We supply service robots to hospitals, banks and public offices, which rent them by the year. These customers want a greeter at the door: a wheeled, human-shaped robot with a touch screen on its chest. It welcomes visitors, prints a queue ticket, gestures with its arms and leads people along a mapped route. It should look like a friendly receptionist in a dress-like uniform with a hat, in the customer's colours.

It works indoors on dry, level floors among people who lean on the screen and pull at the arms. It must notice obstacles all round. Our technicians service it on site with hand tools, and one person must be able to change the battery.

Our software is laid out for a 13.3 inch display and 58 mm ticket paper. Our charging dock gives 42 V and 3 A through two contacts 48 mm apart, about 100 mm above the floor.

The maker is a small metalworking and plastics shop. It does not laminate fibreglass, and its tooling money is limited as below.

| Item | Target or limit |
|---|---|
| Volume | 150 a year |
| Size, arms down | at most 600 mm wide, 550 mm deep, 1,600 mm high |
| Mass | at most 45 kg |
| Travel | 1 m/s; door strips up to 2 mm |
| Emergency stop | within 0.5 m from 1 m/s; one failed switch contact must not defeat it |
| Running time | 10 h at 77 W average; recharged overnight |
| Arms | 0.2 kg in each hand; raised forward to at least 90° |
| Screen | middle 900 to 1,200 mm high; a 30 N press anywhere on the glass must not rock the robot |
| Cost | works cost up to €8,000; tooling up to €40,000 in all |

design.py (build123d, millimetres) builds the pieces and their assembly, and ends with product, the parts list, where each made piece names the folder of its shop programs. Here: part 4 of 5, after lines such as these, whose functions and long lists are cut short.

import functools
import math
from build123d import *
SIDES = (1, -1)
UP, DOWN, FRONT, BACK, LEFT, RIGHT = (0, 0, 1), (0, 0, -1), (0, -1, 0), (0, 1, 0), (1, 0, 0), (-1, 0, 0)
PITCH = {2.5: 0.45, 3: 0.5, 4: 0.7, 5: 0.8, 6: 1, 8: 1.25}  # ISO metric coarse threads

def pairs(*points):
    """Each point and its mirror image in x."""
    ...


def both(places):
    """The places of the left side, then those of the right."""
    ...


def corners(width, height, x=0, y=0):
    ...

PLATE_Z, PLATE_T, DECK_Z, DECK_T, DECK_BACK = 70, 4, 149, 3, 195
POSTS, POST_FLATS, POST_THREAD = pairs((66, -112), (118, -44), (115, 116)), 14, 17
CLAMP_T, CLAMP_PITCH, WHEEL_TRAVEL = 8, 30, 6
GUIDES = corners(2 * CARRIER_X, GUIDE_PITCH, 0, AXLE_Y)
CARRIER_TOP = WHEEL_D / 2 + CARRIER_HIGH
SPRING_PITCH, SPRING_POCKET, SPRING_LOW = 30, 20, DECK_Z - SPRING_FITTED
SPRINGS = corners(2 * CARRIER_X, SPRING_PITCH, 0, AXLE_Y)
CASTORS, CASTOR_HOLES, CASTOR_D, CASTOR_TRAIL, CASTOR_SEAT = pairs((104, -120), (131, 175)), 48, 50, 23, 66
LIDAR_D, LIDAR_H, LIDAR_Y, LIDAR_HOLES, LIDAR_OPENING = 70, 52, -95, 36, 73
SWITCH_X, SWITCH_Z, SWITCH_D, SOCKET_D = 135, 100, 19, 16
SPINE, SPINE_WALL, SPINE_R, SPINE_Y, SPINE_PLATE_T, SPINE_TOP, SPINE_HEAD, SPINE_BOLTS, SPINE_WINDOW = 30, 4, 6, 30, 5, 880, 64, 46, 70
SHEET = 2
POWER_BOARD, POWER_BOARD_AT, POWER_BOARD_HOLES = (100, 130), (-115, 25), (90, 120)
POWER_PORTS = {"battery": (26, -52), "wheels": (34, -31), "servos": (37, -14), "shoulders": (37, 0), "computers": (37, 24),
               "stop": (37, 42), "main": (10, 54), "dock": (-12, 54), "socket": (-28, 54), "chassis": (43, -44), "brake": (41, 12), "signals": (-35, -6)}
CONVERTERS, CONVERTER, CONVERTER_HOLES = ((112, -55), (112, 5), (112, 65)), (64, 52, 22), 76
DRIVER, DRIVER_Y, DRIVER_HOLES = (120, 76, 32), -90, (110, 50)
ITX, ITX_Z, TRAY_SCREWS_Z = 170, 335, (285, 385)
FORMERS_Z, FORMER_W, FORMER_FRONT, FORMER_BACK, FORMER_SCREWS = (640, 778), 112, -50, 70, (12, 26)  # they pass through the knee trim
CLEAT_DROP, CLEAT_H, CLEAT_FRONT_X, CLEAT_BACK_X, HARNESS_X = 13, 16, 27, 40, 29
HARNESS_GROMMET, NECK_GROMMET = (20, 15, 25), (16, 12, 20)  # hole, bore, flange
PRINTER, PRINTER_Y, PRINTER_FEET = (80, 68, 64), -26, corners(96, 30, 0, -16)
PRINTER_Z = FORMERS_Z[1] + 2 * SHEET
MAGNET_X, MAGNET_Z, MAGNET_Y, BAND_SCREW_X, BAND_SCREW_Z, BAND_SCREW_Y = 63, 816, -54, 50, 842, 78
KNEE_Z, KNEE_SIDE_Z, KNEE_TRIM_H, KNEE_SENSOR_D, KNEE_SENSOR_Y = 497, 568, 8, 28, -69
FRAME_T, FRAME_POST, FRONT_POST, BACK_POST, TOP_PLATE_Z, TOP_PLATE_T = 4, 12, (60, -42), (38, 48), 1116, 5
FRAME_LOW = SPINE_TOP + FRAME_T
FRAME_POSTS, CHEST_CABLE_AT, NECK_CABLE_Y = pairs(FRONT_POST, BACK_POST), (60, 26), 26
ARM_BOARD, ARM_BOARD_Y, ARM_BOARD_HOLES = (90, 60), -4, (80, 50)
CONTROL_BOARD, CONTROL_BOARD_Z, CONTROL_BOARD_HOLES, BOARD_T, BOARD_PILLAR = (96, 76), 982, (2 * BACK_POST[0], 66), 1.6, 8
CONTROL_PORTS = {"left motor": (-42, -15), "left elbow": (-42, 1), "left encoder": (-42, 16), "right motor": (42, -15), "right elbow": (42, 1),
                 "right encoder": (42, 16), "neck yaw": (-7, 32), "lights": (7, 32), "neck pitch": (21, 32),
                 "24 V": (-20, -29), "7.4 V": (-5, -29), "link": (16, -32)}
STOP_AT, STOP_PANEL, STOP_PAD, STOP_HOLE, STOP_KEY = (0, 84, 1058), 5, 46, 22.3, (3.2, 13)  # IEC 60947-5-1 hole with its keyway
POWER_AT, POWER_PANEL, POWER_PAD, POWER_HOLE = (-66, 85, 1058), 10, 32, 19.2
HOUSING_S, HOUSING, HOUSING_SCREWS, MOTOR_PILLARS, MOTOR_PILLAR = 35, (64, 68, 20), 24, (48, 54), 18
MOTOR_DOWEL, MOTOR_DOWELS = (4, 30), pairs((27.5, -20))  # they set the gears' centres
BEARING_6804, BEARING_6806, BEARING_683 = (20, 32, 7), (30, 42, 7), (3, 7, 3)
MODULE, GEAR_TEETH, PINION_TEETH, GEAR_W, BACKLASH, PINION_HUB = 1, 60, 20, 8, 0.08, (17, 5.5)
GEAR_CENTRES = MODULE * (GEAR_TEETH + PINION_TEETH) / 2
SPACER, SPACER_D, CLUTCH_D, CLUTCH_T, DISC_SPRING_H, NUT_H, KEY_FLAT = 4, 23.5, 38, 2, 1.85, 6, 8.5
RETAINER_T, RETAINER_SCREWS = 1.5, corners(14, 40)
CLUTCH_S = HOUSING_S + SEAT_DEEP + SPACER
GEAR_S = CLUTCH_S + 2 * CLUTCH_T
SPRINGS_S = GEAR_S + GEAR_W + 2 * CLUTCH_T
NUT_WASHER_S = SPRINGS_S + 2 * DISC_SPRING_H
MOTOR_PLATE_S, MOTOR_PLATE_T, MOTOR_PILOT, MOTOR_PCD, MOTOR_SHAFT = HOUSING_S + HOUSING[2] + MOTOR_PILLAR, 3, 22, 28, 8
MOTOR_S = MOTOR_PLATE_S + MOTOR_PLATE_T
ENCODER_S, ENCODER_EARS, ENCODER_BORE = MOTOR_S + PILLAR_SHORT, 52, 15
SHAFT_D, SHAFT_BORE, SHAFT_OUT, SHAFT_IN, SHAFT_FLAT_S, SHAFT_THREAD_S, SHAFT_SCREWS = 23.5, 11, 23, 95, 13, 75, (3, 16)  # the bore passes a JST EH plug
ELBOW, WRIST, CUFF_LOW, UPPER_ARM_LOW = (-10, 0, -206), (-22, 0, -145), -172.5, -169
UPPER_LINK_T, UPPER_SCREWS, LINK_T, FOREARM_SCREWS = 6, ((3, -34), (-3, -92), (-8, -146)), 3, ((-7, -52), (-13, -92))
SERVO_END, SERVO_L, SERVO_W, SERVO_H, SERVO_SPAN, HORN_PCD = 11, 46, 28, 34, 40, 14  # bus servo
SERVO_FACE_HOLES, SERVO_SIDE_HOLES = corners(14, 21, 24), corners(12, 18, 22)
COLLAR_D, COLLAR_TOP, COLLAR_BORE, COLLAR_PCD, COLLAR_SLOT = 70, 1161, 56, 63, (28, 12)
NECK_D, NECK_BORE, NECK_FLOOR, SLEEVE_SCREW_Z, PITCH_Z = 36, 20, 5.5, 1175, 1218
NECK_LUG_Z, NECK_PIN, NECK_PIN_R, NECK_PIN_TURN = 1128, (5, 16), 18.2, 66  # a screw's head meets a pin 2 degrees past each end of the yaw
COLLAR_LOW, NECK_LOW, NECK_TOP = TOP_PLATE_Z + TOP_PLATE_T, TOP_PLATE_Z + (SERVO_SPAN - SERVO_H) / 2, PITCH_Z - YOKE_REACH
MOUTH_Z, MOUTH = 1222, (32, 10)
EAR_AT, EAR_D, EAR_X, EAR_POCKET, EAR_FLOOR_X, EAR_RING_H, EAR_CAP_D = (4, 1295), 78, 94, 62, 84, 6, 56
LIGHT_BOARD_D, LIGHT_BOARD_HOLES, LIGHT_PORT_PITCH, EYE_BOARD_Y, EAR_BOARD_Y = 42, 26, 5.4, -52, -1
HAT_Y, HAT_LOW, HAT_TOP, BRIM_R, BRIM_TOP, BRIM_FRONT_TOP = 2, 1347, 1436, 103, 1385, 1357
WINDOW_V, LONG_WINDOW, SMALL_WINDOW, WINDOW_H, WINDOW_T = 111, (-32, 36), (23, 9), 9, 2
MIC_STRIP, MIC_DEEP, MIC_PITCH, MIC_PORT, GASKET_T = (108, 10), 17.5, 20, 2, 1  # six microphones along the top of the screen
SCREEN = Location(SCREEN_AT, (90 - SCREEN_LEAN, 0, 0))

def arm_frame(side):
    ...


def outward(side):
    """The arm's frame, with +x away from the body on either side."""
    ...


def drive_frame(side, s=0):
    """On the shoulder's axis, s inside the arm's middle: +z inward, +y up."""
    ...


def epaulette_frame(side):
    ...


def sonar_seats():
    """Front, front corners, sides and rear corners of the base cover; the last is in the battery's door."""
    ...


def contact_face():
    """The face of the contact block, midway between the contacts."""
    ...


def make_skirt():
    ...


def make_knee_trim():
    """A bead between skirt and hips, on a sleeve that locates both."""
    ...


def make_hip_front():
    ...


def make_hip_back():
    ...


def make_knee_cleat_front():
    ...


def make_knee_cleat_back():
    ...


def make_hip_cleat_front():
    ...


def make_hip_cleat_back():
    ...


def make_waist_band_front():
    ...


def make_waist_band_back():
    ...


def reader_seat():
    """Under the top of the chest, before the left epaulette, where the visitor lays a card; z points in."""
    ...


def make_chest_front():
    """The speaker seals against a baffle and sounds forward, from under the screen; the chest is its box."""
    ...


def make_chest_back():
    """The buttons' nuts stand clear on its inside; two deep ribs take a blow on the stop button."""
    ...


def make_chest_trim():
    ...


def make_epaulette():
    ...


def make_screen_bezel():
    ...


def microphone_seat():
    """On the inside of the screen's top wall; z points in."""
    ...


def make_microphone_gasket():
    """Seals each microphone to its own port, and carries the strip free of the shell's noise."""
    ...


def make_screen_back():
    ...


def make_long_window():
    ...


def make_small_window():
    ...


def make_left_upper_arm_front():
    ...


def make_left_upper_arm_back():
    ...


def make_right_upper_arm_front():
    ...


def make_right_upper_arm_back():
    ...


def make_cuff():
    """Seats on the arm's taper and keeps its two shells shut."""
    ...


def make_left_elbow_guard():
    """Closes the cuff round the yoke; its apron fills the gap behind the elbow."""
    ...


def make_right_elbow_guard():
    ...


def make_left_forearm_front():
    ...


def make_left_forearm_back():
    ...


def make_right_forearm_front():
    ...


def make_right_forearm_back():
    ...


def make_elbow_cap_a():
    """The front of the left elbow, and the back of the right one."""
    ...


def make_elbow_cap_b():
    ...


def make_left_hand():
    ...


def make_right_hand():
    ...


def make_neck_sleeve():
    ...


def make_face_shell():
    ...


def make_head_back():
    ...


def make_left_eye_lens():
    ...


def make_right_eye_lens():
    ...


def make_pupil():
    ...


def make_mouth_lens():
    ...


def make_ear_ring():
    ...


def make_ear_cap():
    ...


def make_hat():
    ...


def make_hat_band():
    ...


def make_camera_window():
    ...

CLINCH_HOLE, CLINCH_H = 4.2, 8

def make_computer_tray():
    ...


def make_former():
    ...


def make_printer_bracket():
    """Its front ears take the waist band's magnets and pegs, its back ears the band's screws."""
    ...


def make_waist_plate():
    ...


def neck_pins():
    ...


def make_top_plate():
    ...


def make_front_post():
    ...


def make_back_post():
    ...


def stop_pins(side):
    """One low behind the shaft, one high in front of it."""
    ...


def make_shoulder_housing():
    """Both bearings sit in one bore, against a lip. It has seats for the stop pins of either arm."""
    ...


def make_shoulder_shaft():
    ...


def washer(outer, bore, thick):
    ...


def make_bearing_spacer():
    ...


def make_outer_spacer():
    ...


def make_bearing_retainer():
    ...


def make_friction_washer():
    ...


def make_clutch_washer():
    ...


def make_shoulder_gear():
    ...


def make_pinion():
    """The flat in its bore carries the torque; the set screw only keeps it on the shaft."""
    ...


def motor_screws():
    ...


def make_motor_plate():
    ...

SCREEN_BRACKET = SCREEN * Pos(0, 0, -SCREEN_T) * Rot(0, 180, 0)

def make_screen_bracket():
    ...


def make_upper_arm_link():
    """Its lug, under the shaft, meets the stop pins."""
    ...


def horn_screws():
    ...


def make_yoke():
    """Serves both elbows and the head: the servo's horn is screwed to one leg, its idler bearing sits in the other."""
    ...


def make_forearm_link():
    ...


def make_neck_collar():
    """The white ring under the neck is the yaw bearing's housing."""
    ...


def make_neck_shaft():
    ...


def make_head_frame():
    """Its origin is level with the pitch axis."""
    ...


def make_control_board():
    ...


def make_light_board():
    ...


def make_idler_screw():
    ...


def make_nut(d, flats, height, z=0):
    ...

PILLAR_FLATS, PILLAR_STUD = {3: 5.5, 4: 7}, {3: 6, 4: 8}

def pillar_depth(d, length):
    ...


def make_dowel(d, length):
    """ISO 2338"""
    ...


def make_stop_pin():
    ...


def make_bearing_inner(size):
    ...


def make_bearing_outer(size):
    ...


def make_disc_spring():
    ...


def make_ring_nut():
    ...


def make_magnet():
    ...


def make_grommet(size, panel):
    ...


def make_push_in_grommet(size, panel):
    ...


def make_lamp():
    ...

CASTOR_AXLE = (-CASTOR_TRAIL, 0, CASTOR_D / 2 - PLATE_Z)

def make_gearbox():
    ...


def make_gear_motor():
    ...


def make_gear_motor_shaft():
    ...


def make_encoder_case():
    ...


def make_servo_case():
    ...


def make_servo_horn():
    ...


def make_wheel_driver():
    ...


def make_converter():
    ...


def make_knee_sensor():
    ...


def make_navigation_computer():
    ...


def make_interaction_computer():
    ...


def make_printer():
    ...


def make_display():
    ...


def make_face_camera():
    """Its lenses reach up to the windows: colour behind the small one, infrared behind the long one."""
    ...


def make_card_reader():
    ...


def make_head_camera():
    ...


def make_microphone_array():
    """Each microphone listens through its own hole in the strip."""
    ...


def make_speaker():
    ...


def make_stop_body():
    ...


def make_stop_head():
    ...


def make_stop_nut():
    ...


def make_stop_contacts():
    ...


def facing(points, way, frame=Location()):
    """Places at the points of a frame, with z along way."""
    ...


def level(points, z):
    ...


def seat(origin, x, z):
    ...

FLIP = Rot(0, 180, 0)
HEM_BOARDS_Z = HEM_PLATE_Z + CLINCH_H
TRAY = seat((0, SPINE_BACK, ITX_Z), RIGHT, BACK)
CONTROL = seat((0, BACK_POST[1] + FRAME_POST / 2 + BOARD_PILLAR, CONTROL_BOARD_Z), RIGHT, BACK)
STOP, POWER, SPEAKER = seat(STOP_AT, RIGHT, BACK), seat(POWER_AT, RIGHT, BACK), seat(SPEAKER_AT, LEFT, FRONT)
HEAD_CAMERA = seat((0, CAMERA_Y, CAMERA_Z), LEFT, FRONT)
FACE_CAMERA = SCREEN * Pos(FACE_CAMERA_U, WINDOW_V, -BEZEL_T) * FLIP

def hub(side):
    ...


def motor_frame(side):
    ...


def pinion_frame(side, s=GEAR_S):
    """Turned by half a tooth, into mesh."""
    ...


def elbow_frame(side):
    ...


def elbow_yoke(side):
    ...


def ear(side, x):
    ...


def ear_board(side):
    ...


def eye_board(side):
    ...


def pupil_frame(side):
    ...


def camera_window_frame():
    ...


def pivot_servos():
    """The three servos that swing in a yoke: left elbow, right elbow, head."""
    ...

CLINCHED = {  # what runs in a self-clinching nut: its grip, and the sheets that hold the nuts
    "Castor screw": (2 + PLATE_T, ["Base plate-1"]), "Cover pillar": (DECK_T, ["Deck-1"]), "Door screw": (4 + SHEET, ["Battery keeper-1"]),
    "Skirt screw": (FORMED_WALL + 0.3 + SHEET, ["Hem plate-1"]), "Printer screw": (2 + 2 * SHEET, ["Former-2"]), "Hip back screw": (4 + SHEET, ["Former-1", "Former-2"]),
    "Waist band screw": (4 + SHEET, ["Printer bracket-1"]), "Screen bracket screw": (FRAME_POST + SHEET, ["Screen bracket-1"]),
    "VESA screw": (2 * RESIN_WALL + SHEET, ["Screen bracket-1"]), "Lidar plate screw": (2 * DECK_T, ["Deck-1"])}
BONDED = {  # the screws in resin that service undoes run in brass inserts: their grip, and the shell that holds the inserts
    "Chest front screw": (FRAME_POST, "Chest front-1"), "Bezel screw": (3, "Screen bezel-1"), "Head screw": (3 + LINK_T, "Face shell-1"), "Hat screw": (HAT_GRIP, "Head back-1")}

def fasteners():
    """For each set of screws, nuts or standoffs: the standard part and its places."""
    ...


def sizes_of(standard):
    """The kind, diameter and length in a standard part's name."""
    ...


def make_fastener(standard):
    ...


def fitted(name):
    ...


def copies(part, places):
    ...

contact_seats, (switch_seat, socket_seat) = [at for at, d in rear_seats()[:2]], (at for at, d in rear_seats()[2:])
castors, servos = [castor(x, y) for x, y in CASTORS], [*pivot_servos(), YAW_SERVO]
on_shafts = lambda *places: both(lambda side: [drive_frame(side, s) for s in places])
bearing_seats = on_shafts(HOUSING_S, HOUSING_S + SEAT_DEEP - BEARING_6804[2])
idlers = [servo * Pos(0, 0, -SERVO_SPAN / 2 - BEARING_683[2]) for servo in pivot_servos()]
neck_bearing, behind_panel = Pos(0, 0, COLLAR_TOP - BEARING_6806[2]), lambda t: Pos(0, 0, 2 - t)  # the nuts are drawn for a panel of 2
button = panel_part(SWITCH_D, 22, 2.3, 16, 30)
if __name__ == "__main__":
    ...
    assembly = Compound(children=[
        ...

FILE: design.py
        Pos(0, DRIVER_Y, HEM_BOARDS_Z) * make_wheel_driver(),  # Wheel driver-1
        Pos(*CONVERTERS[0], HEM_BOARDS_Z) * make_converter(),  # Servo converter-1
        Pos(*CONVERTERS[1], HEM_BOARDS_Z) * make_converter(),  # Shoulder converter-1
        Pos(*CONVERTERS[2], HEM_BOARDS_Z) * make_converter(),  # Computer converter-1
        TRAY * make_computer_tray(),  # Computer tray-1
        TRAY * Pos(0, 0, CLINCH_H) * make_navigation_computer(),  # Navigation computer-1
        Pos() * make_skirt(),  # Skirt-1
        Pos() * make_knee_trim(),  # Knee trim-1
        seat((0, KNEE_SENSOR_Y, KNEE_Z), LEFT, FRONT) * make_knee_sensor(),  # Knee sensor-1
        *copies(make_former(), [Pos(0, 0, z) for z in FORMERS_Z]),  # Former
        *copies(make_grommet(HARNESS_GROMMET, SHEET), map(Pos, pairs(*((HARNESS_X, SPINE_Y, z) for z in FORMERS_Z)))),  # Former grommet
        Pos(0, 0, PRINTER_Z - SHEET) * make_printer_bracket(),  # Printer bracket-1
        Pos(0, PRINTER_Y, PRINTER_Z) * make_printer(),  # Printer-1
        Pos() * make_hip_front(),  # Hip front-1
        Pos() * make_hip_back(),  # Hip back-1
        Pos() * make_knee_cleat_front(),  # Knee cleat front-1
        Pos() * make_knee_cleat_back(),  # Knee cleat back-1
        Pos() * make_hip_cleat_front(),  # Hip cleat front-1
        Pos() * make_hip_cleat_back(),  # Hip cleat back-1
        Pos() * make_waist_band_front(),  # Waist band front-1
        Pos() * make_waist_band_back(),  # Waist band back-1
        *copies(make_magnet(), facing(pairs((MAGNET_X, MAGNET_Y, MAGNET_Z)), FRONT)),  # Magnet
        Pos(0, 0, SPINE_TOP) * make_waist_plate(),  # Waist plate-1
        *copies(make_push_in_grommet(HARNESS_GROMMET, FRAME_T), map(Pos, pairs((*CHEST_CABLE_AT, SPINE_TOP)))),  # Waist grommet
        *copies(make_front_post(), map(Pos, level(pairs(FRONT_POST), FRAME_LOW))),  # Front post
        *copies(make_back_post(), map(Pos, level(pairs(BACK_POST), FRAME_LOW))),  # Back post
        Pos(0, 0, TOP_PLATE_Z) * make_top_plate(),  # Top plate-1
        Pos(0, NECK_CABLE_Y, TOP_PLATE_Z) * make_push_in_grommet(NECK_GROMMET, TOP_PLATE_T),  # Neck grommet-1
        *copies(make_dowel(*NECK_PIN), map(Pos, level(neck_pins(), TOP_PLATE_Z))),  # Neck stop pin

        Pos(0, ARM_BOARD_Y, FRAME_LOW + BOARD_PILLAR) * make_interaction_computer(),  # Interaction computer-1
        CONTROL * make_control_board(),  # Control board-1
        *copies(make_shoulder_housing(), on_shafts(HOUSING_S)),  # Shoulder housing
        *copies(make_bearing_outer(BEARING_6804), bearing_seats),  # Shoulder bearing outer
        *copies(make_bearing_inner(BEARING_6804), bearing_seats),  # Shoulder bearing inner
        *copies(make_shoulder_shaft(), on_shafts(0)),  # Shoulder shaft
        *copies(make_bearing_spacer(), on_shafts(HOUSING_S + BEARING_6804[2], CLUTCH_S - SPACER)),  # Bearing spacer
        *copies(make_outer_spacer(), on_shafts(HOUSING_S + BEARING_6804[2])),  # Outer spacer
        *copies(make_bearing_retainer(), on_shafts(HOUSING_S - RETAINER_T)),  # Bearing retainer
        *copies(make_clutch_washer(), on_shafts(CLUTCH_S, SPRINGS_S - CLUTCH_T, NUT_WASHER_S)),  # Clutch washer
        *copies(make_friction_washer(), on_shafts(GEAR_S - CLUTCH_T, GEAR_S + GEAR_W)),  # Friction washer
        *copies(make_shoulder_gear(), on_shafts(GEAR_S)),  # Shoulder gear
        *copies(make_disc_spring(), both(lambda side: [drive_frame(side, SPRINGS_S), drive_frame(side, NUT_WASHER_S) * FLIP])),  # Disc spring
        *copies(make_stop_pin(), both(lambda side: facing(level(stop_pins(side), HOUSING_S + HOUSING[2]), DOWN, drive_frame(side)))),  # Stop pin
        *copies(make_ring_nut(), on_shafts(NUT_WASHER_S + CLUTCH_T)),  # Clutch nut
        *copies(make_motor_plate(), on_shafts(MOTOR_PLATE_S)),  # Motor plate
        *copies(make_dowel(*MOTOR_DOWEL), both(lambda side: facing(level(MOTOR_DOWELS, MOTOR_S), DOWN, drive_frame(side)))),  # Motor dowel
        *copies(make_gearbox(), map(motor_frame, SIDES)),  # Gearbox
        *copies(make_gear_motor(), map(motor_frame, SIDES)),  # Gear motor
        *copies(make_gear_motor_shaft(), [pinion_frame(side, MOTOR_S) * Rot(180, 0, 0) for side in SIDES]),  # Gear motor shaft
        *copies(make_pinion(), map(pinion_frame, SIDES)),  # Pinion
        *copies(make_encoder_case(), on_shafts(ENCODER_S)),  # Encoder case
        *copies(washer(21, ENCODER_BORE, 8), on_shafts(ENCODER_S)),  # Encoder rotor
        Pos() * make_chest_front(),  # Chest front-1
        Pos() * make_chest_back(),  # Chest back-1
        Pos() * make_chest_trim(),  # Chest trim-1
        *copies(make_epaulette(), map(epaulette_frame, SIDES)),  # Epaulette
        STOP * make_stop_body(),  # Stop button body-1
        STOP * make_stop_head(),  # Stop button head-1
        STOP * behind_panel(STOP_PANEL) * make_stop_nut(),  # Stop button nut-1
        STOP * make_stop_contacts(),  # Stop button contacts-1
        POWER * button,  # Power button-1
        POWER * behind_panel(POWER_PANEL) * make_nut(SWITCH_D, 22, 3, -5),  # Power button nut-1
        SPEAKER * make_speaker(),  # Speaker-1
        SCREEN_BRACKET * make_screen_bracket(),  # Screen bracket-1
        SCREEN * make_screen_back(),  # Screen back-1
        SCREEN * make_screen_bezel(),  # Screen bezel-1
        SCREEN * make_display(),  # Display-1
        SCREEN * Pos(LONG_WINDOW[0], WINDOW_V, -WINDOW_T) * make_long_window(),  # Long window-1
        SCREEN * Pos(SMALL_WINDOW[0], WINDOW_V, -WINDOW_T) * make_small_window(),  # Small window-1
        FACE_CAMERA * make_face_camera(),  # Face camera-1
        SCREEN * microphone_seat() * make_microphone_gasket(),  # Microphone gasket-1
        SCREEN * microphone_seat() * Pos(0, 0, GASKET_T) * make_microphone_array(),  # Microphone array-1
        reader_seat() * make_card_reader(),  # Card reader-1
        *copies(make_upper_arm_link(), [outward(side) * Location(Plane.XZ.offset(-UPPER_LINK_T / 2)) for side in SIDES]),  # Upper arm link
        *copies(make_yoke(), [*map(elbow_yoke, SIDES), Pos(0, 0, NECK_TOP)]),  # Yoke
        *copies(make_servo_case(), servos),  # Servo case
        *copies(make_servo_horn(), servos),  # Servo horn
        *copies(make_bearing_outer(BEARING_683), idlers),  # Idler bearing outer
        *copies(make_bearing_inner(BEARING_683), idlers),  # Idler bearing inner
        *copies(make_idler_screw(), [at * FLIP for at in idlers]),  # Idler screw
        *copies(make_forearm_link(), [outward(side) * Pos(ELBOW) * Location(Plane.XZ.offset(-(side * (SERVO_W + LINK_T) + LINK_T) / 2)) for side in SIDES]),  # Forearm link
        arm_frame(1) * make_left_upper_arm_front(),  # Left upper arm front-1
        arm_frame(1) * make_left_upper_arm_back(),  # Left upper arm back-1
        arm_frame(-1) * make_right_upper_arm_front(),  # Right upper arm front-1
        arm_frame(-1) * make_right_upper_arm_back(),  # Right upper arm back-1
        *copies(make_cuff(), map(outward, SIDES)),  # Cuff
        arm_frame(1) * make_left_elbow_guard(),  # Left elbow guard-1
        arm_frame(-1) * make_right_elbow_guard(),  # Right elbow guard-1
        elbow_frame(1) * make_left_forearm_front(),  # Left forearm front-1
        elbow_frame(1) * make_left_forearm_back(),  # Left forearm back-1
        elbow_frame(-1) * make_right_forearm_front(),  # Right forearm front-1
        elbow_frame(-1) * make_right_forearm_back(),  # Right forearm back-1
        *copies(make_elbow_cap_a(), [elbow_frame(1), elbow_frame(-1) * Rot(0, 0, 180)]),  # Elbow cap A
        *copies(make_elbow_cap_b(), [elbow_frame(1) * Rot(0, 0, 180), elbow_frame(-1)]),  # Elbow cap B
        elbow_frame(1) * Pos(WRIST) * make_left_hand(),  # Left hand-1
        elbow_frame(-1) * Pos(-WRIST[0], 0, WRIST[2]) * make_right_hand(),  # Right hand-1
        Pos(0, 0, COLLAR_LOW) * make_neck_collar(),  # Neck collar-1
        neck_bearing * make_bearing_outer(BEARING_6806),  # Neck bearing outer-1
        neck_bearing * make_bearing_inner(BEARING_6806),  # Neck bearing inner-1
        Pos(0, 0, NECK_LOW) * make_neck_shaft(),  # Neck shaft-1
        Pos() * make_neck_sleeve(),  # Neck sleeve-1
        seat((0, SERVO_W / 2 + LINK_T, PITCH_Z), LEFT, FRONT) * make_head_frame(),  # Head frame-1
        Pos() * make_face_shell(),  # Face shell-1
        Pos() * make_head_back(),  # Head back-1
        Pos() * make_left_eye_lens(),  # Left eye lens-1
        Pos() * make_right_eye_lens(),  # Right eye lens-1
        *copies(make_pupil(), map(pupil_frame, SIDES)),  # Pupil
        *copies(make_light_board(), [*map(eye_board, SIDES), *map(ear_board, SIDES)]),  # Light board
        Pos() * make_mouth_lens(),  # Mouth lens-1
        seat((0, -61, MOUTH_Z - 0.7), LEFT, FRONT) * make_lamp(),  # Mouth lamp-1
        HEAD_CAMERA * make_head_camera(),  # Head camera-1
        *copies(make_ear_ring(), [ear(side, EAR_X) for side in SIDES]),  # Ear ring
        *copies(make_ear_cap(), [ear(side, EAR_X + EAR_RING_H) for side in SIDES]),  # Ear cap
        Pos(0, HAT_Y) * make_hat(),  # Hat-1
        Pos(0, HAT_Y) * make_hat_band(),  # Hat band-1
        camera_window_frame() * make_camera_window(),  # Camera window-1
        *fitted("Castor screw"),  # Castor screw
        *fitted("Axle screw"),  # Axle screw
        *fitted("Post foot screw"),  # Post foot screw
        *fitted("Deck screw"),  # Deck screw
        *fitted("Spine screw"),  # Spine screw
        *fitted("Strap screw"),  # Strap screw
        *fitted("Keeper screw"),  # Keeper screw
        *fitted("Door screw"),  # Door screw
        *fitted("Driver screw"),  # Driver screw
        *fitted("Ground screw"),  # Ground screw
        *fitted("Lidar screw"),  # Lidar screw
        *fitted("Lidar plate screw"),  # Lidar plate screw
        *fitted("Attitude sensor screw"),  # Attitude sensor screw
        *fitted("Foot band pillar"),  # Foot band pillar
        *fitted("Foot band screw"),  # Foot band screw
        *fitted("Cover pillar"),  # Cover pillar
        *fitted("Shroud pillar"),  # Shroud pillar
        *fitted("Hem plate screw"),  # Hem plate screw
        *fitted("Hem standoff"),  # Hem standoff
        *fitted("Power board screw"),  # Power board screw
        *fitted("Converter screw"),  # Converter screw
        *fitted("Tray standoff"),  # Tray standoff
        *fitted("Tray screw"),  # Tray screw
        *fitted("Navigation computer screw"),  # Navigation computer screw
        *fitted("Skirt screw"),  # Skirt screw
        *fitted("Former screw"),  # Former screw
        *fitted("Printer screw"),  # Printer screw
        *fitted("Hip front screw"),  # Hip front screw
        *fitted("Hip back screw"),  # Hip back screw
        *fitted("Waist band screw"),  # Waist band screw
        *fitted("Chest post screw"),  # Chest post screw
        *fitted("Waist plate screw"),  # Waist plate screw
        *fitted("Top plate screw"),  # Top plate screw
        *fitted("Interaction computer pillar"),  # Interaction computer pillar
        *fitted("Interaction computer screw"),  # Interaction computer screw
        *fitted("Control board pillar"),  # Control board pillar
        *fitted("Control board screw"),  # Control board screw
        *fitted("Housing screw"),  # Housing screw
        *fitted("Retainer screw"),  # Retainer screw
        *fitted("Motor pillar"),  # Motor pillar
        *fitted("Motor plate screw"),  # Motor plate screw
        *fitted("Motor screw"),  # Motor screw
        *fitted("Pinion screw"),  # Pinion screw
        *fitted("Encoder pillar"),  # Encoder pillar
        *fitted("Encoder screw"),  # Encoder screw
        *fitted("Yaw servo screw"),  # Yaw servo screw
        *fitted("Collar screw"),  # Collar screw
        *fitted("Neck shaft screw"),  # Neck shaft screw
        *fitted("Neck stop screw"),  # Neck stop screw
        *fitted("Chest front screw"),  # Chest front screw
        *fitted("Chest back screw"),  # Chest back screw
        *fitted("Speaker screw"),  # Speaker screw
        *fitted("Screen bracket screw"),  # Screen bracket screw
        *fitted("VESA screw"),  # VESA screw
        *fitted("Bezel screw"),  # Bezel screw
        *fitted("Face camera screw"),  # Face camera screw
        *fitted("Shoulder screw"),  # Shoulder screw
        *fitted("Yoke screw"),  # Yoke screw
        *fitted("Horn screw"),  # Horn screw
        *fitted("Upper arm screw"),  # Upper arm screw
        *fitted("Forearm link screw"),  # Forearm link screw
        *fitted("Forearm screw"),  # Forearm screw
        *fitted("Hand screw"),  # Hand screw
        *fitted("Sleeve screw"),  # Sleeve screw
        *fitted("Head frame screw"),  # Head frame screw
        *fitted("Head camera screw"),  # Head camera screw
        *fitted("Eye board screw"),  # Eye board screw
        *fitted("Ear board screw"),  # Ear board screw
        *fitted("Head screw"),  # Head screw
        *fitted("Hat screw"),  # Hat screw
        *fitted("Castor nut"),  # Castor nut
        *fitted("Cover nut"),  # Cover nut
        *fitted("Lidar plate nut"),  # Lidar plate nut
        *fitted("Door nut"),  # Door nut
        *fitted("Skirt nut"),  # Skirt nut
        *fitted("Printer nut"),  # Printer nut
        *fitted("Hip back nut"),  # Hip back nut
        *fitted("Waist band nut"),  # Waist band nut
        *fitted("Screen bracket nut"),  # Screen bracket nut
        *fitted("VESA nut"),  # VESA nut
        *fitted("Chest front insert"),  # Chest front insert
        *fitted("Bezel insert"),  # Bezel insert
        *fitted("Head insert"),  # Head insert
        *fitted("Hat insert"),  # Hat insert
    ])

    # ------------------------------------------------------------ the product

    WHITE, PURPLE, BLACK, GLOW = "#f1f0ec paint", "#4a2cd2 paint", "#141416 plastic", "#aef3f5 plastic"
    STEEL, SHEET_STEEL, ALUMINIUM, SHEET_ALUMINIUM = "mild steel S235", "steel DC01", "aluminium 6061-T6", "aluminium 5052-H32"
    HAND, INDEX = {1: "left", -1: "right"}, {1: 0, -1: 1}

    def made(material, finish, *names):
        return {name: {"folder": name.lower().replace(" ", "_"), "material": material, "finish": finish} for name in names}

    def bought(name, finish, grams, material="ABS", threads=()):
        return {"bought": name, "finish": finish, "material": material, "grams": grams, **({"threads": list(threads)} if threads else {})}

    def grommet(size, panel, grams):
        return {**bought(f"rubber grommet for a {size[0]} mm hole, {size[0]} x {size[1]}, {panel} mm panel", "black rubber", grams, "rubber"), "flexible": True}

    def thread(d, start, end, male=False, pitch=None):
        return {"male": male, "d": d, "pitch": pitch or PITCH[d], "from": list(start), "to": list(end)}

    def fastener_piece(standard):
        kind, d, length = sizes_of(standard)
        if kind != "PILLAR":
            return {"bought": standard}
        name = f"male-female hexagon standoff M{d:g} x {length:g} + {PILLAR_STUD[d]}, {PILLAR_FLATS[d]} across flats, brass"
        return bought(name, "brass", round(make_fastener(standard).volume * 0.0085, 1), "brass",
                      [thread(d, (0, 0, -1.5 * PITCH[d]), (0, 0, -PILLAR_STUD[d]), True), thread(d, (0, 0, length), (0, 0, length - pillar_depth(d, length)))])

    def each(name, count=None, first=0):
        """The names of count copies after the first ones; all of a set of fasteners."""
        return [f"{name}-{first + k + 1}" for k in range(count or len(fasteners()[name][1]))]

    def of(side, *names, count=None):
        """The copies of each piece that belong to one side."""
        counts = [count or (len(fasteners()[name][1]) // 2 if name in fasteners() else 1) for name in names]
        return [copy for name, n in zip(names, counts) for copy in each(name, n, n * INDEX[side])]

    def own(side, *names):
        return [f"{HAND[side].title()} {name}-1" for name in names]

    def one(*names):
        return [f"{name}-1" for name in names]

    def point(frame, *at):
        return [round(v, 3) for v in (frame * Pos(*at)).position]

    def along(frame, way=UP):
        return [round(v, 6) for v in (frame * Pos(way)).position - frame.position]

    def put(names, way=None, travel=60):
        return {"put": list(names), **({"from": list(way), "travel": travel} if way else {})}

    def drive_in(name, names=None, way=UP):
        """Steps that put fasteners in along their axes."""
        standard, places = fasteners()[name]
        ways = {}
        for copy in names or each(name):
            ways.setdefault(tuple(along(places[int(copy.rpartition("-")[2]) - 1], way)), []).append(copy)
        return [put(group, way, 12 if standard.startswith("PILLAR") else sizes_of(standard)[2] + 4) for way, group in ways.items()]

    def nuts(*names):
        """Steps that press self-clinching nuts into their sheet."""
        return [step for name in names for step in drive_in(f"{name} nut")]

    def unit(name, steps, way, travel=60):
        """A group that is built aside and then put in."""
        return [{"group": name, "steps": steps}, put([f"@{name}"], way, travel)]

    def wheel_steps(side):
        return unit(f"{HAND[side]} wheel unit", [
            put(of(side, "Wheel carrier")), put(of(side, "Guide bush", count=2), UP, 65),
            put(of(side, "Hub motor stator", "Hub motor wheel"), DOWN, 100),
            put(of(side, "Axle clamp"), DOWN, 20), *drive_in("Axle screw", of(side, "Axle screw"))], UP, 90)

    def shoulder_steps(side):
        inward, out = along(drive_frame(side)), along(drive_frame(side), DOWN)
        two = lambda name, k: of(side, name, count=2)[k:k + 1]
        screws, washers = lambda name: drive_in(name, of(side, name)), of(side, "Clutch washer", count=3)
        motor = [put(of(side, "Motor plate")), put(of(side, "Gearbox", "Gear motor", "Gear motor shaft"), inward, 30), *screws("Motor screw"),
                 put(of(side, "Pinion"), out, 25), *screws("Pinion screw"), *screws("Encoder pillar")]
        return unit(f"{HAND[side]} shoulder drive", [
            put(of(side, "Shoulder housing")), put(two("Shoulder bearing outer", 1) + two("Shoulder bearing inner", 1), out, 25),
            put(of(side, "Outer spacer") + two("Bearing spacer", 0), out, 25), put(two("Shoulder bearing outer", 0) + two("Shoulder bearing inner", 0), out, 15),
            put(of(side, "Bearing retainer"), out, 15), *screws("Retainer screw"), put(of(side, "Stop pin", count=2), out, 25),
            put(of(side, "Shoulder shaft"), out, 70), put(two("Bearing spacer", 1), inward),
            put(washers[:1], inward), put(two("Friction washer", 0), inward), put(of(side, "Shoulder gear"), inward),
            put(two("Friction washer", 1), inward), put(washers[1:2], inward), *screws("Motor pillar"), put(of(side, "Motor dowel", count=2), inward, 15),
            *unit(f"{HAND[side]} shoulder motor", motor, inward), *screws("Motor plate screw"),
            *(put(copy, inward, 120) for copy in (two("Disc spring", 0), two("Disc spring", 1), washers[2:], of(side, "Clutch nut"),
                                                  of(side, "Encoder case", "Encoder rotor"))), *screws("Encoder screw")], DOWN, 100)

    def pivot_steps(k, yoke_way):
        """A yoke with its idler bearing and servo; k counts the elbows and the head."""
        idler = along(pivot_servos()[k], DOWN)
        return [put(each("Yoke", 1, k), yoke_way, 20), *drive_in("Yoke screw", each("Yoke screw", 2, 2 * k)),
                put(each("Idler bearing outer", 1, k) + each("Idler bearing inner", 1, k), idler, 10),
                put(each("Servo case", 1, k) + each("Servo horn", 1, k), yoke_way, 40), *drive_in("Horn screw", each("Horn screw", 4, 4 * k)),
                put(each("Idler screw", 1, k), idler, 15)]

    def arm_steps(side):
        hand, screws = HAND[side], lambda name: drive_in(name, of(side, name))
        front, back, under_guard, taper = (along(arm_frame(side), way) for way in (FRONT, BACK, (0, 1, -0.4), (-0.1 * side, 0, -1)))
        caps = of(side, "Elbow cap A", "Elbow cap B")[::side]
        return [{"group": f"{hand} arm frame", "steps": [put(of(side, "Upper arm link")), *pivot_steps(INDEX[side], DOWN)]},
                {"put": [f"@{hand} arm frame"], "path": [along(outward(side), (10, 0, 0)), along(outward(side), (0, -60, 0))]},
                *screws("Shoulder screw"), put(own(side, "upper arm front"), front, 45), put(own(side, "upper arm back"), back), *screws("Upper arm screw"),
                {"put": of(side, "Cuff"), "path": [[25 * v for v in taper], [0, 0, -90]]}, put(own(side, "elbow guard"), DOWN, 80),
                put(of(side, "Forearm link"), back, 40), *screws("Forearm link screw"),
                *unit(f"{hand} forearm front", [put(own(side, "forearm front")), put(caps[:1], front, 40)], front),
                *unit(f"{hand} forearm back", [put(own(side, "forearm back")), put(caps[1:], back, 40)], under_guard), *screws("Forearm screw"),
                put(own(side, "hand"), DOWN, 24), *screws("Hand screw")]

    def panel_steps(name, frame):
        return [put(one(name), along(frame), 45), put(one(f"{name} nut"), along(frame, DOWN), 40)]

    # Service: the battery comes out through its door, past the keeper. The waist band's front pulls off its magnets for paper.
    # The chest back comes off after the waist band's back, and the head back after the hat.
    # With waist band and hip shells off and the knee sensor unplugged, the skirt slides up and bares power board, wheel driver, converters and navigation computer.
    # With the robot laid on its back, castors, hub motors and the lidar on its plate come out from below; their plugs and the front ultrasonic lead's lie over the hand hole.
    # Every machine screw gets medium threadlocker, which the steps leave out
    contact_way, sonars = list(contact_face().z_dir), each("Ultrasonic pair", len(sonar_seats()))
    order = [
        put(one("Base plate")), *nuts("Castor"),
        *(put([f"Castor {part}-{k + 1}" for part in ("plate", "fork", "wheel")], DOWN, 20) for k in range(len(CASTORS))), *drive_in("Castor screw"),
        *drive_in("Foot band pillar"), *wheel_steps(1), *wheel_steps(-1), put(each("Guide rod", len(GUIDES)) + each("Deck post", len(POSTS)), UP, 90),
        *drive_in("Post foot screw"), put(one("Battery tray"), UP, 100), put(one("Battery pad"), BACK, 20),
        put(one("Battery strap"), UP, 100), *drive_in("Strap screw"),
        put(one("Ground terminal"), UP, 100), *drive_in("Ground screw"), put(each("Wheel spring", len(GUIDES)), UP),
        *unit("deck", [put(one("Deck")), *nuts("Cover", "Lidar plate"), put(one("Deck grommet"), UP, 15), put(one("Attitude sensor"), UP), *drive_in("Attitude sensor screw")], UP),
        *drive_in("Deck screw"), put(one("Battery"), BACK, 270),
        *unit("battery keeper", [put(one("Battery keeper")), *nuts("Door")], BACK, 40), *drive_in("Keeper screw"),
        *unit("spine", [put(one("Spine tube")), put(one("Spine foot"), DOWN, 20), put(one("Spine head"), UP, 20)], UP), *drive_in("Spine screw"),
        *drive_in("Cover pillar"),
        *unit("base cover", [
            put(one("Base cover")), *(put(sonars[k:k + 1], list(-at.z_dir), 20) for k, at in enumerate(sonar_seats()[:-1])),
            *panel_steps("Main switch", Location(switch_seat)), *panel_steps("Charging socket", Location(socket_seat))], UP, 860),
        *unit("battery door", [
            put(one("Battery door")), put(one("Contact block"), contact_way, 20), put(one("Dock receiver"), contact_way, 20),
            put(sonars[-1:], list(-sonar_seats()[-1].z_dir), 20),
            *(put(each(part, 1, k), list(at.z_dir * way), 30) for k, at in enumerate(contact_seats)
              for part, way in (("Charging contact", 1), ("Contact terminal", -1), ("Contact nut", -1)))], BACK), *drive_in("Door screw"),
        *drive_in("Shroud pillar"), put(one("Lidar shroud"), UP, 730),
        *unit("hem plate", [put(one("Hem plate")), *nuts("Skirt"), *drive_in("Hem standoff", way=DOWN),
                            put(one("Power board", "Wheel driver", "Servo converter", "Shoulder converter", "Computer converter"), UP),
                            *drive_in("Power board screw"), *drive_in("Driver screw"), *drive_in("Converter screw")], UP, 690),
        *drive_in("Hem plate screw"), put(one("Foot band"), DOWN), *drive_in("Foot band screw"),
        *unit("lidar", [put(one("Lidar plate")), put(one("Lidar"), UP, 20), *drive_in("Lidar screw")], DOWN, 210), *drive_in("Lidar plate screw"),
        *unit("computer tray", [put(one("Computer tray")), *drive_in("Tray standoff", way=DOWN)], BACK), *drive_in("Tray screw"),
        put(one("Navigation computer"), BACK), *drive_in("Navigation computer screw"),
        put(one("Skirt"), UP, 700), *drive_in("Skirt screw"), *unit("knee trim", [put(one("Knee trim")), put(one("Knee sensor"), FRONT, 20)], UP, 420),
        *unit("lower former", [put(["Former-1"]), *drive_in("Hip back nut", each("Hip back nut", 2))], BACK, 110),
        *unit("upper former", [put(["Former-2"]), *drive_in("Hip back nut", each("Hip back nut", 2, 2)), *nuts("Printer")], BACK, 110),
        *drive_in("Former screw"), put(each("Former grommet", 4), UP, 15),
        *unit("printer bracket", [put(one("Printer bracket")), *nuts("Waist band")], FRONT, 150), put(one("Printer"), FRONT, 100), *drive_in("Printer screw"),
        *unit("hip front", [put(one("Hip front")), put(one("Knee cleat front", "Hip cleat front"), BACK, 90)], FRONT, 110), *drive_in("Hip front screw"),
        *unit("hip back", [put(one("Hip back")), put(one("Knee cleat back", "Hip cleat back"), FRONT, 110)], BACK, 110), *drive_in("Hip back screw"),
        *unit("chest posts", [put(one("Waist plate")), put(each("Waist grommet", 2), UP, 15), put(each("Front post", 2) + each("Back post", 2), UP),
                              *drive_in("Chest post screw")], UP), *drive_in("Waist plate screw"),
        *drive_in("Interaction computer pillar"), put(one("Interaction computer"), UP, 240), *drive_in("Interaction computer screw"),
        *unit("shoulders and neck", [
            put(one("Top plate")), put(one("Neck grommet"), UP, 15), put(each("Neck stop pin", 2), UP, 15), put(["Servo case-4", "Servo horn-4"], DOWN), *drive_in("Yaw servo screw"),
            put(one("Neck collar"), UP), put(one("Neck bearing outer", "Neck bearing inner"), UP, 15), put(one("Neck shaft"), UP), *drive_in("Neck shaft screw"),
            *drive_in("Collar screw"), *drive_in("Neck stop screw"),  # the collar is screwed down where the shaft has centred it
            *shoulder_steps(1), *shoulder_steps(-1), *drive_in("Housing screw")], UP, 110), *drive_in("Top plate screw"),
        *unit("chest front", [put(one("Chest front")), *drive_in("Chest front insert"), put(one("Speaker"), BACK, 90), *drive_in("Speaker screw"),
                              put(one("Card reader"), along(reader_seat()), 20)], FRONT, 110), *drive_in("Chest front screw"),
        *unit("screen", [
            put(one("Screen back")), *unit("screen bracket", [put(one("Screen bracket")), *nuts("VESA", "Screen bracket")], BACK, 130), *drive_in("VESA screw"),
            *(put(one(part), along(SCREEN * microphone_seat()), 10) for part in ("Microphone gasket", "Microphone array")),
            *unit("bezel", [put(one("Screen bezel")), *drive_in("Bezel insert"), put(one("Display", "Long window", "Small window"), along(SCREEN), 20),
                            put(one("Face camera"), along(SCREEN, DOWN), 20), *drive_in("Face camera screw")], along(SCREEN), 30), *drive_in("Bezel screw")], FRONT, 80),
        *drive_in("Screen bracket screw"), *drive_in("Control board pillar"), put(one("Control board"), BACK), *drive_in("Control board screw"),
        *unit("chest back", [
            put(one("Chest back")), *panel_steps("Power button", POWER),
            put(one("Stop button body", "Stop button head"), BACK, 20), put(one("Stop button nut"), FRONT, 20), put(one("Stop button contacts"), FRONT)], BACK, 110),
        *drive_in("Chest back screw"), put(one("Waist band back"), BACK, 110), *drive_in("Waist band screw"),
        *unit("waist band front", [put(one("Waist band front")), put(each("Magnet", 2), BACK, 70)], FRONT, 110),
        put(one("Chest trim"), FRONT, 90), *(put(of(side, "Epaulette"), along(epaulette_frame(side)), 20) for side in SIDES),
        *arm_steps(1), *arm_steps(-1),
        put(one("Neck sleeve"), UP, 30), *drive_in("Sleeve screw"), *pivot_steps(2, UP),
        put(one("Head frame"), BACK), *drive_in("Head frame screw"),
        *unit("face", [
            put(one("Face shell")), *drive_in("Head insert"), put(one("Left eye lens", "Right eye lens"), BACK, 100), *(put(of(side, "Pupil"), along(pupil_frame(side)), 10) for side in SIDES),
            put(each("Light board", 2), BACK, 70), *drive_in("Eye board screw"), put(one("Mouth lens"), FRONT, 30), put(one("Mouth lamp"), BACK, 70),
            put(one("Head camera"), BACK, 70), *drive_in("Head camera screw")], FRONT, 110),
        *unit("head back", [put(one("Head back")), *drive_in("Hat insert")], BACK, 100), *drive_in("Head screw"),
        *(put(each("Light board", 1, 2 + INDEX[side]), (side, 0, 0), 20) for side in SIDES), *drive_in("Ear board screw"),
        *(put(of(side, part), (side, 0, 0), 15) for part in ("Ear ring", "Ear cap") for side in SIDES),
        *unit("hat", [put(one("Hat")), put(one("Hat band"), UP, 80), put(one("Camera window"), along(camera_window_frame()), 10)], UP, 100), *drive_in("Hat screw")]

    castor_name, hub_name = "swivel castor, top plate 60 x 60, 50 x 20 rubber, 40 kg", "brushless hub motor 5.5 inch, 36 V 150 W, 3 N m, 1 ohm, Hall sensors and encoder, plug in its lead"
    motor_name, servo_name = "planetary gear motor 36 mm, 24 V, 60 rpm, 3 N m", "bus servo 7.4 V, 254:1, 2 N m rated, 4 N m stall, 12 bit sensor"
    stop_name, encoder_name = "emergency stop button 22 mm, 40 mm head, twist release, 2 NC", "absolute hollow-shaft encoder 12 bit, 15 mm bore, 5 V"
    power_name, main_name = "panel push button 19 mm, momentary, flush, 2 poles, 5 A", "panel push button 19 mm, latching, flush, 5 A"
    socket_name, neck_bearing_name = "charging socket 16 mm, 2 poles, 48 V 7 A", "thin section bearing 30 x 42 x 7, radial, 2.9 kN"
    half = SERVO_H / 2
    pieces = {
        **made(STEEL, "zinc steel", "Base plate", "Axle clamp", "Motor plate"),
        **made(STEEL, "black paint", "Spine tube", "Spine foot", "Spine head"),
        **made(SHEET_STEEL, "zinc steel", "Battery tray", "Battery strap", "Battery keeper", "Computer tray", "Former", "Printer bracket", "Screen bracket",
               "Clutch washer", "Bearing retainer"),
        **made(SHEET_STEEL, "black paint", "Hem plate"),
        **made("hardened shaft steel", "ground steel", "Guide rod"),
        **made("steel C45", "steel", "Shoulder shaft", "Bearing spacer", "Outer spacer", "Shoulder gear", "Pinion"),
        **made("spring steel", "steel", "Wheel spring"),
        **made(ALUMINIUM, "aluminium", "Deck", "Lidar plate", "Deck post", "Wheel carrier", "Waist plate", "Top plate", "Front post", "Back post",
               "Shoulder housing", "Upper arm link", "Forearm link", "Neck shaft"),
        **made(ALUMINIUM, WHITE, "Neck collar"),
        **made(SHEET_ALUMINIUM, "black paint", "Yoke"),
        **made(SHEET_ALUMINIUM, "aluminium", "Head frame"),
        **made("copper", "copper", "Charging contact"),
        **made("foam", "black", "Battery pad", "Microphone gasket"),
        **made("phenolic laminate", "#5a3a22 plastic", "Friction washer"),
        **made("acrylic", BLACK, "Long window"),
        **made("acrylic", "#34343a plastic", "Small window", "Camera window"),
        **made("FR4", "green", "Power board", "Control board", "Light board"),
        **made("ABS", WHITE, "Base cover", "Skirt", "Hip front", "Hip back"),
        **made("ABS", PURPLE, "Foot band"),
        **made("ABS", BLACK, "Lidar shroud"),
        **made("resin", WHITE, "Battery door", "Chest front", "Chest back", "Screen bezel", "Screen back", "Face shell", "Head back", "Neck sleeve", "Hat band",
               "Left hand", "Right hand"),
        **made("resin", PURPLE, "Knee trim", "Waist band front", "Waist band back", "Epaulette", "Hat", "Ear cap"),
        **made("resin", GLOW, "Left eye lens", "Right eye lens", "Ear ring"),
        **made("PA12", "#e9b4bc plastic", "Mouth lens"),
        **made("resin", "#141416 paint", "Pupil"),
        **made("PA12", WHITE, *(f"{hand} {part} {shell}" for hand in ("Left", "Right") for part in ("upper arm", "forearm") for shell in ("front", "back"))),
        **made("PA12", PURPLE, "Chest trim", "Cuff", "Elbow cap A", "Elbow cap B"),
        **made("PA12", BLACK, "Left elbow guard", "Right elbow guard", "Contact block"),
        **made("PA12", "white plastic", "Knee cleat front", "Knee cleat back", "Hip cleat front", "Hip cleat back"),
        "Castor plate": bought(castor_name, "zinc steel", 86, "zinc steel"),
        "Castor fork": bought(castor_name, "zinc steel", 93, "zinc steel"),
        "Castor wheel": bought(castor_name, "grey", 33, "rubber"),
        "Hub motor stator": bought(hub_name, "steel", 1150, "steel"),
        "Hub motor wheel": bought(hub_name, "black rubber", 1150, "aluminium, with a solid rubber tyre"),
        "Guide bush": bought("linear ball bush 12 x 21 x 57, long, 657 N", "ground steel", 80, "bearing steel"),
        "Battery": bought("lithium-ion battery pack 37 V 26 Ah, with protection board, thermistor and XT60 socket", "#27509c plastic", 6000),
        "Wheel driver": bought("two-channel hub motor driver 24 to 48 V, 10 A a channel, with its own logic supply and a brake input", "black paint", 300, "aluminium"),
        "Computer converter": bought("potted DC converter 30 to 60 V in, 12 V 10 A out", "aluminium", 150, "aluminium"),
        "Shoulder converter": bought("potted DC converter 30 to 60 V in, 24 V 5 A out", "aluminium", 150, "aluminium"),
        "Servo converter": bought("potted DC converter 30 to 60 V in, 7.4 V 12 A out", "aluminium", 150, "aluminium"),
        "Lidar": bought("lidar 905 nm, 270 degrees, 20 m, 12 V 3 W", BLACK, 200, "PC", [thread(3, (x, y, 0), (x, y, 7)) for x, y in corners(LIDAR_HOLES, LIDAR_HOLES)]),
        "Attitude sensor": bought("nine-axis attitude sensor, USB, 5 V", BLACK, 15),
        "Ultrasonic pair": bought("ultrasonic range sensor, two heads, 40 kHz, 5 V, RS-485", BLACK, 22),
        "Dock receiver": bought("infrared docking receiver 12 mm, left and right beam, 38 kHz, 5 V", BLACK, 3, "PC"),
        "Knee sensor": bought("infrared proximity sensor 28 mm, self-adhesive, with a 3 pin socket behind, 5 V", "#3c3c42 plastic", 4, "PC"),
        "Navigation computer": bought("mini-ITX computer board, fanless, 12 V 25 W", "green", 480, "FR4"),
        "Interaction computer": bought("ARM computer board 4 GB, 12 V 8 W, with audio amplifier", "green", 75, "FR4"),
        "Printer": bought("thermal panel printer 58 mm, with cutter, 12 V 2 A", "#26262a plastic", 210),
        "Display": bought("touch display 13.3 inch, 1920 x 1080, 12 V 7 W", "#16304f plastic", 560, "glass"),
        "Face camera": bought("twin-lens face camera module, colour and infrared, USB, 5 V", BLACK, 14),
        "Card reader": bought("identity card reader module 13.56 MHz, self-adhesive, ferrite-backed, USB, 5 V", "green", 12, "FR4"),
        "Head camera": bought("camera module 2 megapixel, USB, 5 V", BLACK, 9),
        "Microphone array": bought("six-microphone line array, 20 mm pitch, bottom ports, USB, 5 V", "green", 4, "FR4"),
        "Speaker": bought("loudspeaker with a square 40 mm frame, 4 ohm, 3 W", "black", 44, "steel"),
        "Former grommet": grommet(HARNESS_GROMMET, SHEET, 2),
        "Waist grommet": grommet(HARNESS_GROMMET, FRAME_T, 2.3),
        "Neck grommet": grommet(NECK_GROMMET, TOP_PLATE_T, 1.3),
        "Deck grommet": bought("oval rubber grommet for a 52 x 24 slot, 3 mm panel", "black rubber", 3, "rubber"),
        "Ground terminal": bought("bare ring terminal 2.5 mm2, M4", "tin", 1.2, "copper, tinned"),
        "Contact terminal": bought("bare ring terminal 2.5 mm2, M6", "tin", 1.6, "copper, tinned"),
        "Mouth lamp": bought("LED 5 mm, red, with built-in resistor, 5 V 12 mA", "red plastic", 0.3, "epoxy"),
        "Stop pin": bought("hardened dowel pin 8 m6 x 40, steel, ISO 8734", "ground steel", 15.8, "hardened steel, 60 HRC"),
        "Magnet": {"bought": "MAGNET 10x3"},
        "Motor dowel": {"bought": "ISO2338 {}x{}".format(*MOTOR_DOWEL)},
        "Neck stop pin": {"bought": "ISO2338 {}x{}".format(*NECK_PIN)},
        "Contact nut": {"bought": "ISO4032 M6"},
        "Main switch": bought(main_name, "stainless steel", 25, "stainless steel 304", [thread(SWITCH_D, (0, 0, 0), (0, 0, -16), True, 1)]),
        "Main switch nut": bought(main_name, "nickel", 4.2, "nickel brass", [thread(SWITCH_D, (0, 0, -2), (0, 0, -5), pitch=1)]),
        "Power button": bought(power_name, "stainless steel", 25, "stainless steel 304", [thread(SWITCH_D, (0, 0, 0), (0, 0, -16), True, 1)]),
        "Power button nut": bought(power_name, "nickel", 4.2, "nickel brass", [thread(SWITCH_D, (0, 0, -2), (0, 0, -5), pitch=1)]),
        "Charging socket": bought(socket_name, "nickel", 12, "zinc", [thread(SOCKET_D, (0, 0, 0), (0, 0, -11), True, 1)]),
        "Charging socket nut": bought(socket_name, "nickel", 1.4, "brass", [thread(SOCKET_D, (0, 0, -2), (0, 0, -4), pitch=1)]),
        "Stop button body": bought(stop_name, "black plastic", 14, "pa6", [thread(22, (0, 0, -13), (0, 0, -0.5), True, 1.5)]),
        "Stop button head": bought(stop_name, "red plastic", 14, "pa6"),
        "Stop button nut": bought(stop_name, "grey plastic", 4, "pa6", [thread(22, (0, 0, -8), (0, 0, -2), pitch=1.5)]),
        "Stop button contacts": bought(stop_name, "grey plastic", 28, "pa6"),
        "Gear motor": bought(motor_name, "grey zinc steel", 215, "zinc steel"),
        "Gearbox": bought(motor_name, "steel", 182, "steel and zinc", [thread(3, (x, y + GEAR_CENTRES, 0), (x, y + GEAR_CENTRES, -7)) for x, y in motor_screws()]),
        "Gear motor shaft": bought(motor_name, "steel", 11, "steel C45"),
        "Encoder case": bought(encoder_name, BLACK, 12),
        "Encoder rotor": bought(encoder_name, "aluminium", 5, "aluminium"),
        "Shoulder bearing outer": {"bought": "BEARING 6804"},
        "Shoulder bearing inner": {"bought": "BEARING 6804"},
        "Idler bearing outer": {"bought": "BEARING 683"},
        "Idler bearing inner": {"bought": "BEARING 683"},
        "Neck bearing outer": bought(neck_bearing_name, "ground steel", 14.8, "bearing steel"),
        "Neck bearing inner": bought(neck_bearing_name, "ground steel", 10.2, "bearing steel"),
        "Disc spring": bought("disc spring 40 x 20.4 x 1, 2.3 high when free, 720 N as fitted", "phosphated, dark grey", 7.3, "spring steel 51CrV4"),
        "Clutch nut": bought("self-locking slotted shaft nut M20x1, 32 x 6", "steel", 19, "steel", [thread(20, (0, 0, 0), (0, 0, NUT_H), pitch=1)]),
        "Servo case": bought(servo_name, BLACK, 76, "aluminium", [
            thread(3, (0, 0, -SERVO_SPAN / 2), (0, 0, 9 - SERVO_SPAN / 2)), *(thread(2.5, (x, y, half), (x, y, half - 6)) for x, y in SERVO_FACE_HOLES),
            *(thread(2.5, (x, k * SERVO_W / 2, z), (x, k * (SERVO_W / 2 - 5), z)) for x, z in SERVO_SIDE_HOLES for k in SIDES)]),
        "Servo horn": bought(servo_name, "aluminium", 4, "aluminium", [thread(2.5, (x, y, SERVO_SPAN / 2), (x, y, half + 0.2)) for x, y in horn_screws()]),
        "Idler screw": bought("servo idler screw M3x10 with a 4.2 collar", "steel", 0.8, "steel", [thread(3, (0, 0, -3), (0, 0, -10), True)]),
        **{name: fastener_piece(standard) for name, (standard, places) in fasteners().items()},
    }
    pieces["Shoulder shaft"]["threads"] = [thread(20, (0, 0, SHAFT_THREAD_S), (0, 0, ENCODER_S - 0.5), True, 1)]

    # "glue" is retaining compound at bearings, bushes, pins and encoder rotors, and epoxy at inserts, cleats, lenses, magnets and the like. At the display, windows,
    # sensors, reader, trims, epaulettes, cuffs, elbow guards and caps, ear rings and foam it is adhesive tape, which peels off for service
    # "press" at self-clinching nuts and standoffs: the sheet flows into their undercut, which is not drawn
    bodies = {"frame": one("Base plate")}
    joints, stops, springs, couples, drives, joins = [], [], [], [], [], []

    for side in SIDES:
        hand, k = HAND[side], INDEX[side]
        carrier, arm, forearm = f"{hand} carrier", f"{hand} upper arm", f"{hand} forearm"
        across = along(arm_frame(side), RIGHT)  # raises the arm forward
        bodies |= {
            carrier: of(side, "Wheel carrier", "Hub motor stator", "Axle clamp", "Axle screw") + of(side, "Guide bush", count=2),
            f"{hand} wheel": of(side, "Hub motor wheel"),
            f"{hand} pinion": of(side, "Pinion", "Gear motor shaft", "Pinion screw"),
            arm: [*of(side, "Shoulder shaft", "Shoulder gear", "Clutch nut", "Encoder rotor", "Upper arm link", "Shoulder screw", "Upper arm screw",
                      "Cuff", "Yoke", "Servo horn", "Idler bearing outer"), *of(side, "Horn screw", count=4), *of(side, "Clutch washer", count=3),
                  *of(side, "Shoulder bearing inner", "Bearing spacer", "Friction washer", "Disc spring", "Yoke screw", count=2),
                  *own(side, "upper arm front", "upper arm back", "elbow guard")],
            forearm: [*of(side, "Servo case", "Idler bearing inner", "Idler screw", "Forearm link", "Forearm link screw", "Forearm screw", "Hand screw",
                          "Elbow cap A", "Elbow cap B"), *own(side, "forearm front", "forearm back", "hand")]}
        joints += [
            {"name": f"{hand} suspension", "type": "slide", "on": "frame", "moves": carrier, "at": [*GUIDES[2 * k], CARRIER_TOP], "axis": UP, "range": [-WHEEL_TRAVEL, WHEEL_TRAVEL]},
            {"name": f"{hand} wheel", "type": "hinge", "on": carrier, "moves": f"{hand} wheel", "at": point(hub(side)), "axis": LEFT},
            {"name": f"{hand} shoulder", "type": "hinge", "on": "frame", "moves": arm, "at": point(arm_frame(side)), "axis": across, "range": [-30, 110]},
            {"name": f"{hand} pinion", "type": "hinge", "on": "frame", "moves": f"{hand} pinion", "at": point(pinion_frame(side)), "axis": across},
            {"name": f"{hand} elbow", "type": "hinge", "on": arm, "moves": forearm, "at": point(elbow_frame(side)), "axis": across, "range": [0, 90]}]
        stops += [{"joint": f"{hand} suspension", "at": -WHEEL_TRAVEL, "between": of(side, "Wheel carrier") + one("Base plate")},
                  {"joint": f"{hand} suspension", "at": WHEEL_TRAVEL, "between": of(side, "Wheel carrier") + one("Deck")}]
        springs += [{"copy": copy, "from": [carrier, [x, y, SPRING_LOW]], "to": ["frame", [x, y, DECK_Z]]}
                    for copy, (x, y) in zip(of(side, "Wheel spring", count=2), SPRINGS[2 * k:])]
        couples.append({"follows": f"{hand} pinion", "drive": f"{hand} shoulder", "ratio": -GEAR_TEETH / PINION_TEETH, "between": of(side, "Pinion", "Shoulder gear")})
        drives += [{"joint": f"{hand} wheel", "by": of(side, "Hub motor stator", "Hub motor wheel"), "rated": 3, "peak": 7, "speed": 820},
                   {"joint": f"{hand} shoulder", "by": of(side, "Gearbox", "Gear motor shaft"), "rated": 6, "peak": 7, "speed": 60},
                   {"joint": f"{hand} elbow", "by": of(side, "Servo case", "Servo horn"), "rated": 2, "peak": 4, "speed": 60}]
        front_cap, back_cap = of(side, "Elbow cap A", "Elbow cap B")[::side]
        joins += [*([bush, *of(side, "Wheel carrier"), "glue"] for bush in of(side, "Guide bush", count=2)),
                  *([pin, *of(side, "Shoulder housing"), "glue"] for pin in of(side, "Stop pin", "Motor dowel", count=2)),
                  *([ring, *of(side, "Shoulder housing"), "press"] for ring in of(side, "Shoulder bearing outer", count=2)),
                  [*of(side, "Encoder rotor", "Shoulder shaft"), "glue"], [*of(side, "Cuff"), *own(side, "upper arm front"), "glue"],
                  [*own(side, "elbow guard"), *of(side, "Cuff"), "glue"], [front_cap, *own(side, "forearm front"), "glue"], [back_cap, *own(side, "forearm back"), "glue"],
                  [*of(side, "Epaulette"), "Chest front-1", "glue"], [*of(side, "Magnet"), "Waist band front-1", "glue"], [*of(side, "Magnet"), "Printer bracket-1", "magnet"],
                  [*own(side, "eye lens"), "Face shell-1", "glue"], [*of(side, "Pupil"), *own(side, "eye lens"), "glue"],
                  [*of(side, "Ear ring"), "Face shell-1", "glue"], [*of(side, "Ear cap", "Ear ring"), "glue"]]
    for k, place in enumerate(castors, 1):
        bodies |= {f"castor fork {k}": [f"Castor fork-{k}"], f"castor wheel {k}": [f"Castor wheel-{k}"]}
        joints += [{"name": f"castor swivel {k}", "type": "hinge", "on": "frame", "moves": f"castor fork {k}", "at": point(place), "axis": UP},
                   {"name": f"castor wheel {k}", "type": "hinge", "on": f"castor fork {k}", "moves": f"castor wheel {k}", "at": point(place, *CASTOR_AXLE), "axis": LEFT}]
    bodies |= {
        "neck": [*one("Neck shaft", "Neck bearing inner", "Neck sleeve", "Sleeve screw", "Neck stop screw"), "Servo horn-4", "Servo horn-3", "Yoke-3", "Idler bearing outer-3",
                 *each("Neck shaft screw"), *each("Yoke screw", 2, 4), *each("Horn screw", 4, 8)],
        "head": ["Servo case-3", "Idler bearing inner-3", "Idler screw-3", *each("Light board", 4), *each("Pupil", 2), *each("Ear ring", 2), *each("Ear cap", 2),
                 *one("Head frame", "Face shell", "Head back", "Left eye lens", "Right eye lens", "Mouth lens", "Mouth lamp", "Head camera",
                      "Hat", "Hat band", "Camera window"),
                 *(copy for part in ("Head frame", "Head camera", "Eye board", "Ear board", "Head", "Hat") for copy in each(f"{part} screw")),
                 *each("Head insert"), *each("Hat insert")]}
    joints += [{"name": "neck yaw", "type": "hinge", "on": "frame", "moves": "neck", "at": [0, 0, COLLAR_TOP], "axis": UP, "range": [-45, 45]},
               {"name": "neck pitch", "type": "hinge", "on": "neck", "moves": "head", "at": [0, 0, PITCH_Z], "axis": LEFT, "range": [-15, 15]}]
    drives += [{"joint": "neck yaw", "by": ["Servo case-4", "Servo horn-4"], "rated": 2, "peak": 4, "speed": 60},
               {"joint": "neck pitch", "by": ["Servo case-3", "Servo horn-3"], "rated": 2, "peak": 4, "speed": 45}]
    for name, (grip, sheets) in CLINCHED.items():
        pressed = each(f"{name.rpartition(' ')[0]} nut")
        joins += [[nut, sheets[k * len(sheets) // len(pressed)], "press"] for k, nut in enumerate(pressed)]
    joins += [
        *([insert, shell, "glue"] for name, (grip, shell) in BONDED.items() for insert in each(f"{name.rpartition(' ')[0]} insert")),
        *([pin, "Top plate-1", "glue"] for pin in each("Neck stop pin", 2)),
        *([*one(plate, "Spine tube"), "weld"] for plate in ("Spine foot", "Spine head")),
        *([copy, "Hem plate-1", "press"] for copy in each("Hem standoff")), *([copy, "Computer tray-1", "press"] for copy in each("Tray standoff")),
        *([copy, "Base cover-1", "glue"] for copy in sonars[:-1]), [sonars[-1], "Battery door-1", "glue"], [*one("Dock receiver", "Contact block"), "glue"],
        *([*each("Idler bearing outer", 1, k), *each("Yoke", 1, k), "glue"] for k in range(3)), [*one("Neck bearing outer", "Neck collar"), "glue"],
        [*one("Neck bearing inner", "Neck shaft"), "glue"],
        *([*one(*pair), "glue"] for pair in (
            ("Battery pad", "Battery tray"), ("Contact block", "Battery door"), ("Knee trim", "Skirt"), ("Knee sensor", "Knee trim"), ("Knee cleat front", "Hip front"),
            ("Hip cleat front", "Hip front"), ("Knee cleat back", "Hip back"), ("Hip cleat back", "Hip back"), ("Chest trim", "Chest front"), ("Display", "Screen bezel"),
            ("Long window", "Screen bezel"), ("Small window", "Screen bezel"), ("Mouth lens", "Face shell"), ("Mouth lamp", "Mouth lens"), ("Hat band", "Hat"),
            ("Camera window", "Hat band"), ("Card reader", "Chest front"), ("Microphone gasket", "Screen back"), ("Microphone array", "Microphone gasket")))]

    def lead(d, colour, *way):
        """A cable through points; a body's name stands before the points that it carries."""
        body, stops_on_way = "frame", []
        for item in way:
            if isinstance(item, str):
                body = item
            else:
                stops_on_way.append((body, Vector(*item)))
        at = [place for _, place in stops_on_way]
        runs = [(b - a).normalized() for a, b in zip(at, at[1:])]
        ways = [(a + b).normalized() for a, b in zip(runs[:1] + runs, runs + runs[-1:])]
        return {"d": d, "finish": f"{colour} rubber", "through": [[on, list(place), list(heading)] for (on, place), heading in zip(stops_on_way, ways)]}

    def twin(d, apart, *way, colours=("red", "black")):
        """The loose cores of a lead, side by side."""
        return [lead(d, colour, *(item if isinstance(item, str) else Vector(*item) + Vector(apart) * (1 - 2 * k / (len(colours) - 1)) for item in way))
                for k, colour in enumerate(colours)]

    def within(frame, *points, side=1):
        return [point(frame, side * x, y, z) for x, y, z in points]

    def power_port(name, rise=20):
        (x, y), (a, b) = POWER_PORTS[name], POWER_BOARD_AT
        return [(a + x, b + y, HEM_BOARDS_Z + BOARD_T + height) for height in (0, rise)]

    def control_port(name, reach=10):
        x, y = CONTROL_PORTS[name]
        a, b = (math.copysign(reach, x), 0) if abs(x) > abs(y) else (0, math.copysign(reach, y))
        return within(CONTROL, (x, y, BOARD_T + 1.5), (x + a, y + b, BOARD_T + 3))

    def light_port(side, k):
        return within(eye_board(side), *((k * LIGHT_PORT_PITCH, 0, z) for z in (0, -8)))

    def converter_port(k, offset):
        x, y = CONVERTERS[k]
        return [(x - CONVERTER[0] / 2 - out, y + offset, HEM_BOARDS_Z + 9) for out in (0, 8)]

    def pc_port(x, y=66):
        """Up into a socket on the navigation computer's lower edge."""
        return [(x, y, ITX_Z - ITX / 2 - drop) for drop in (8, 0)]
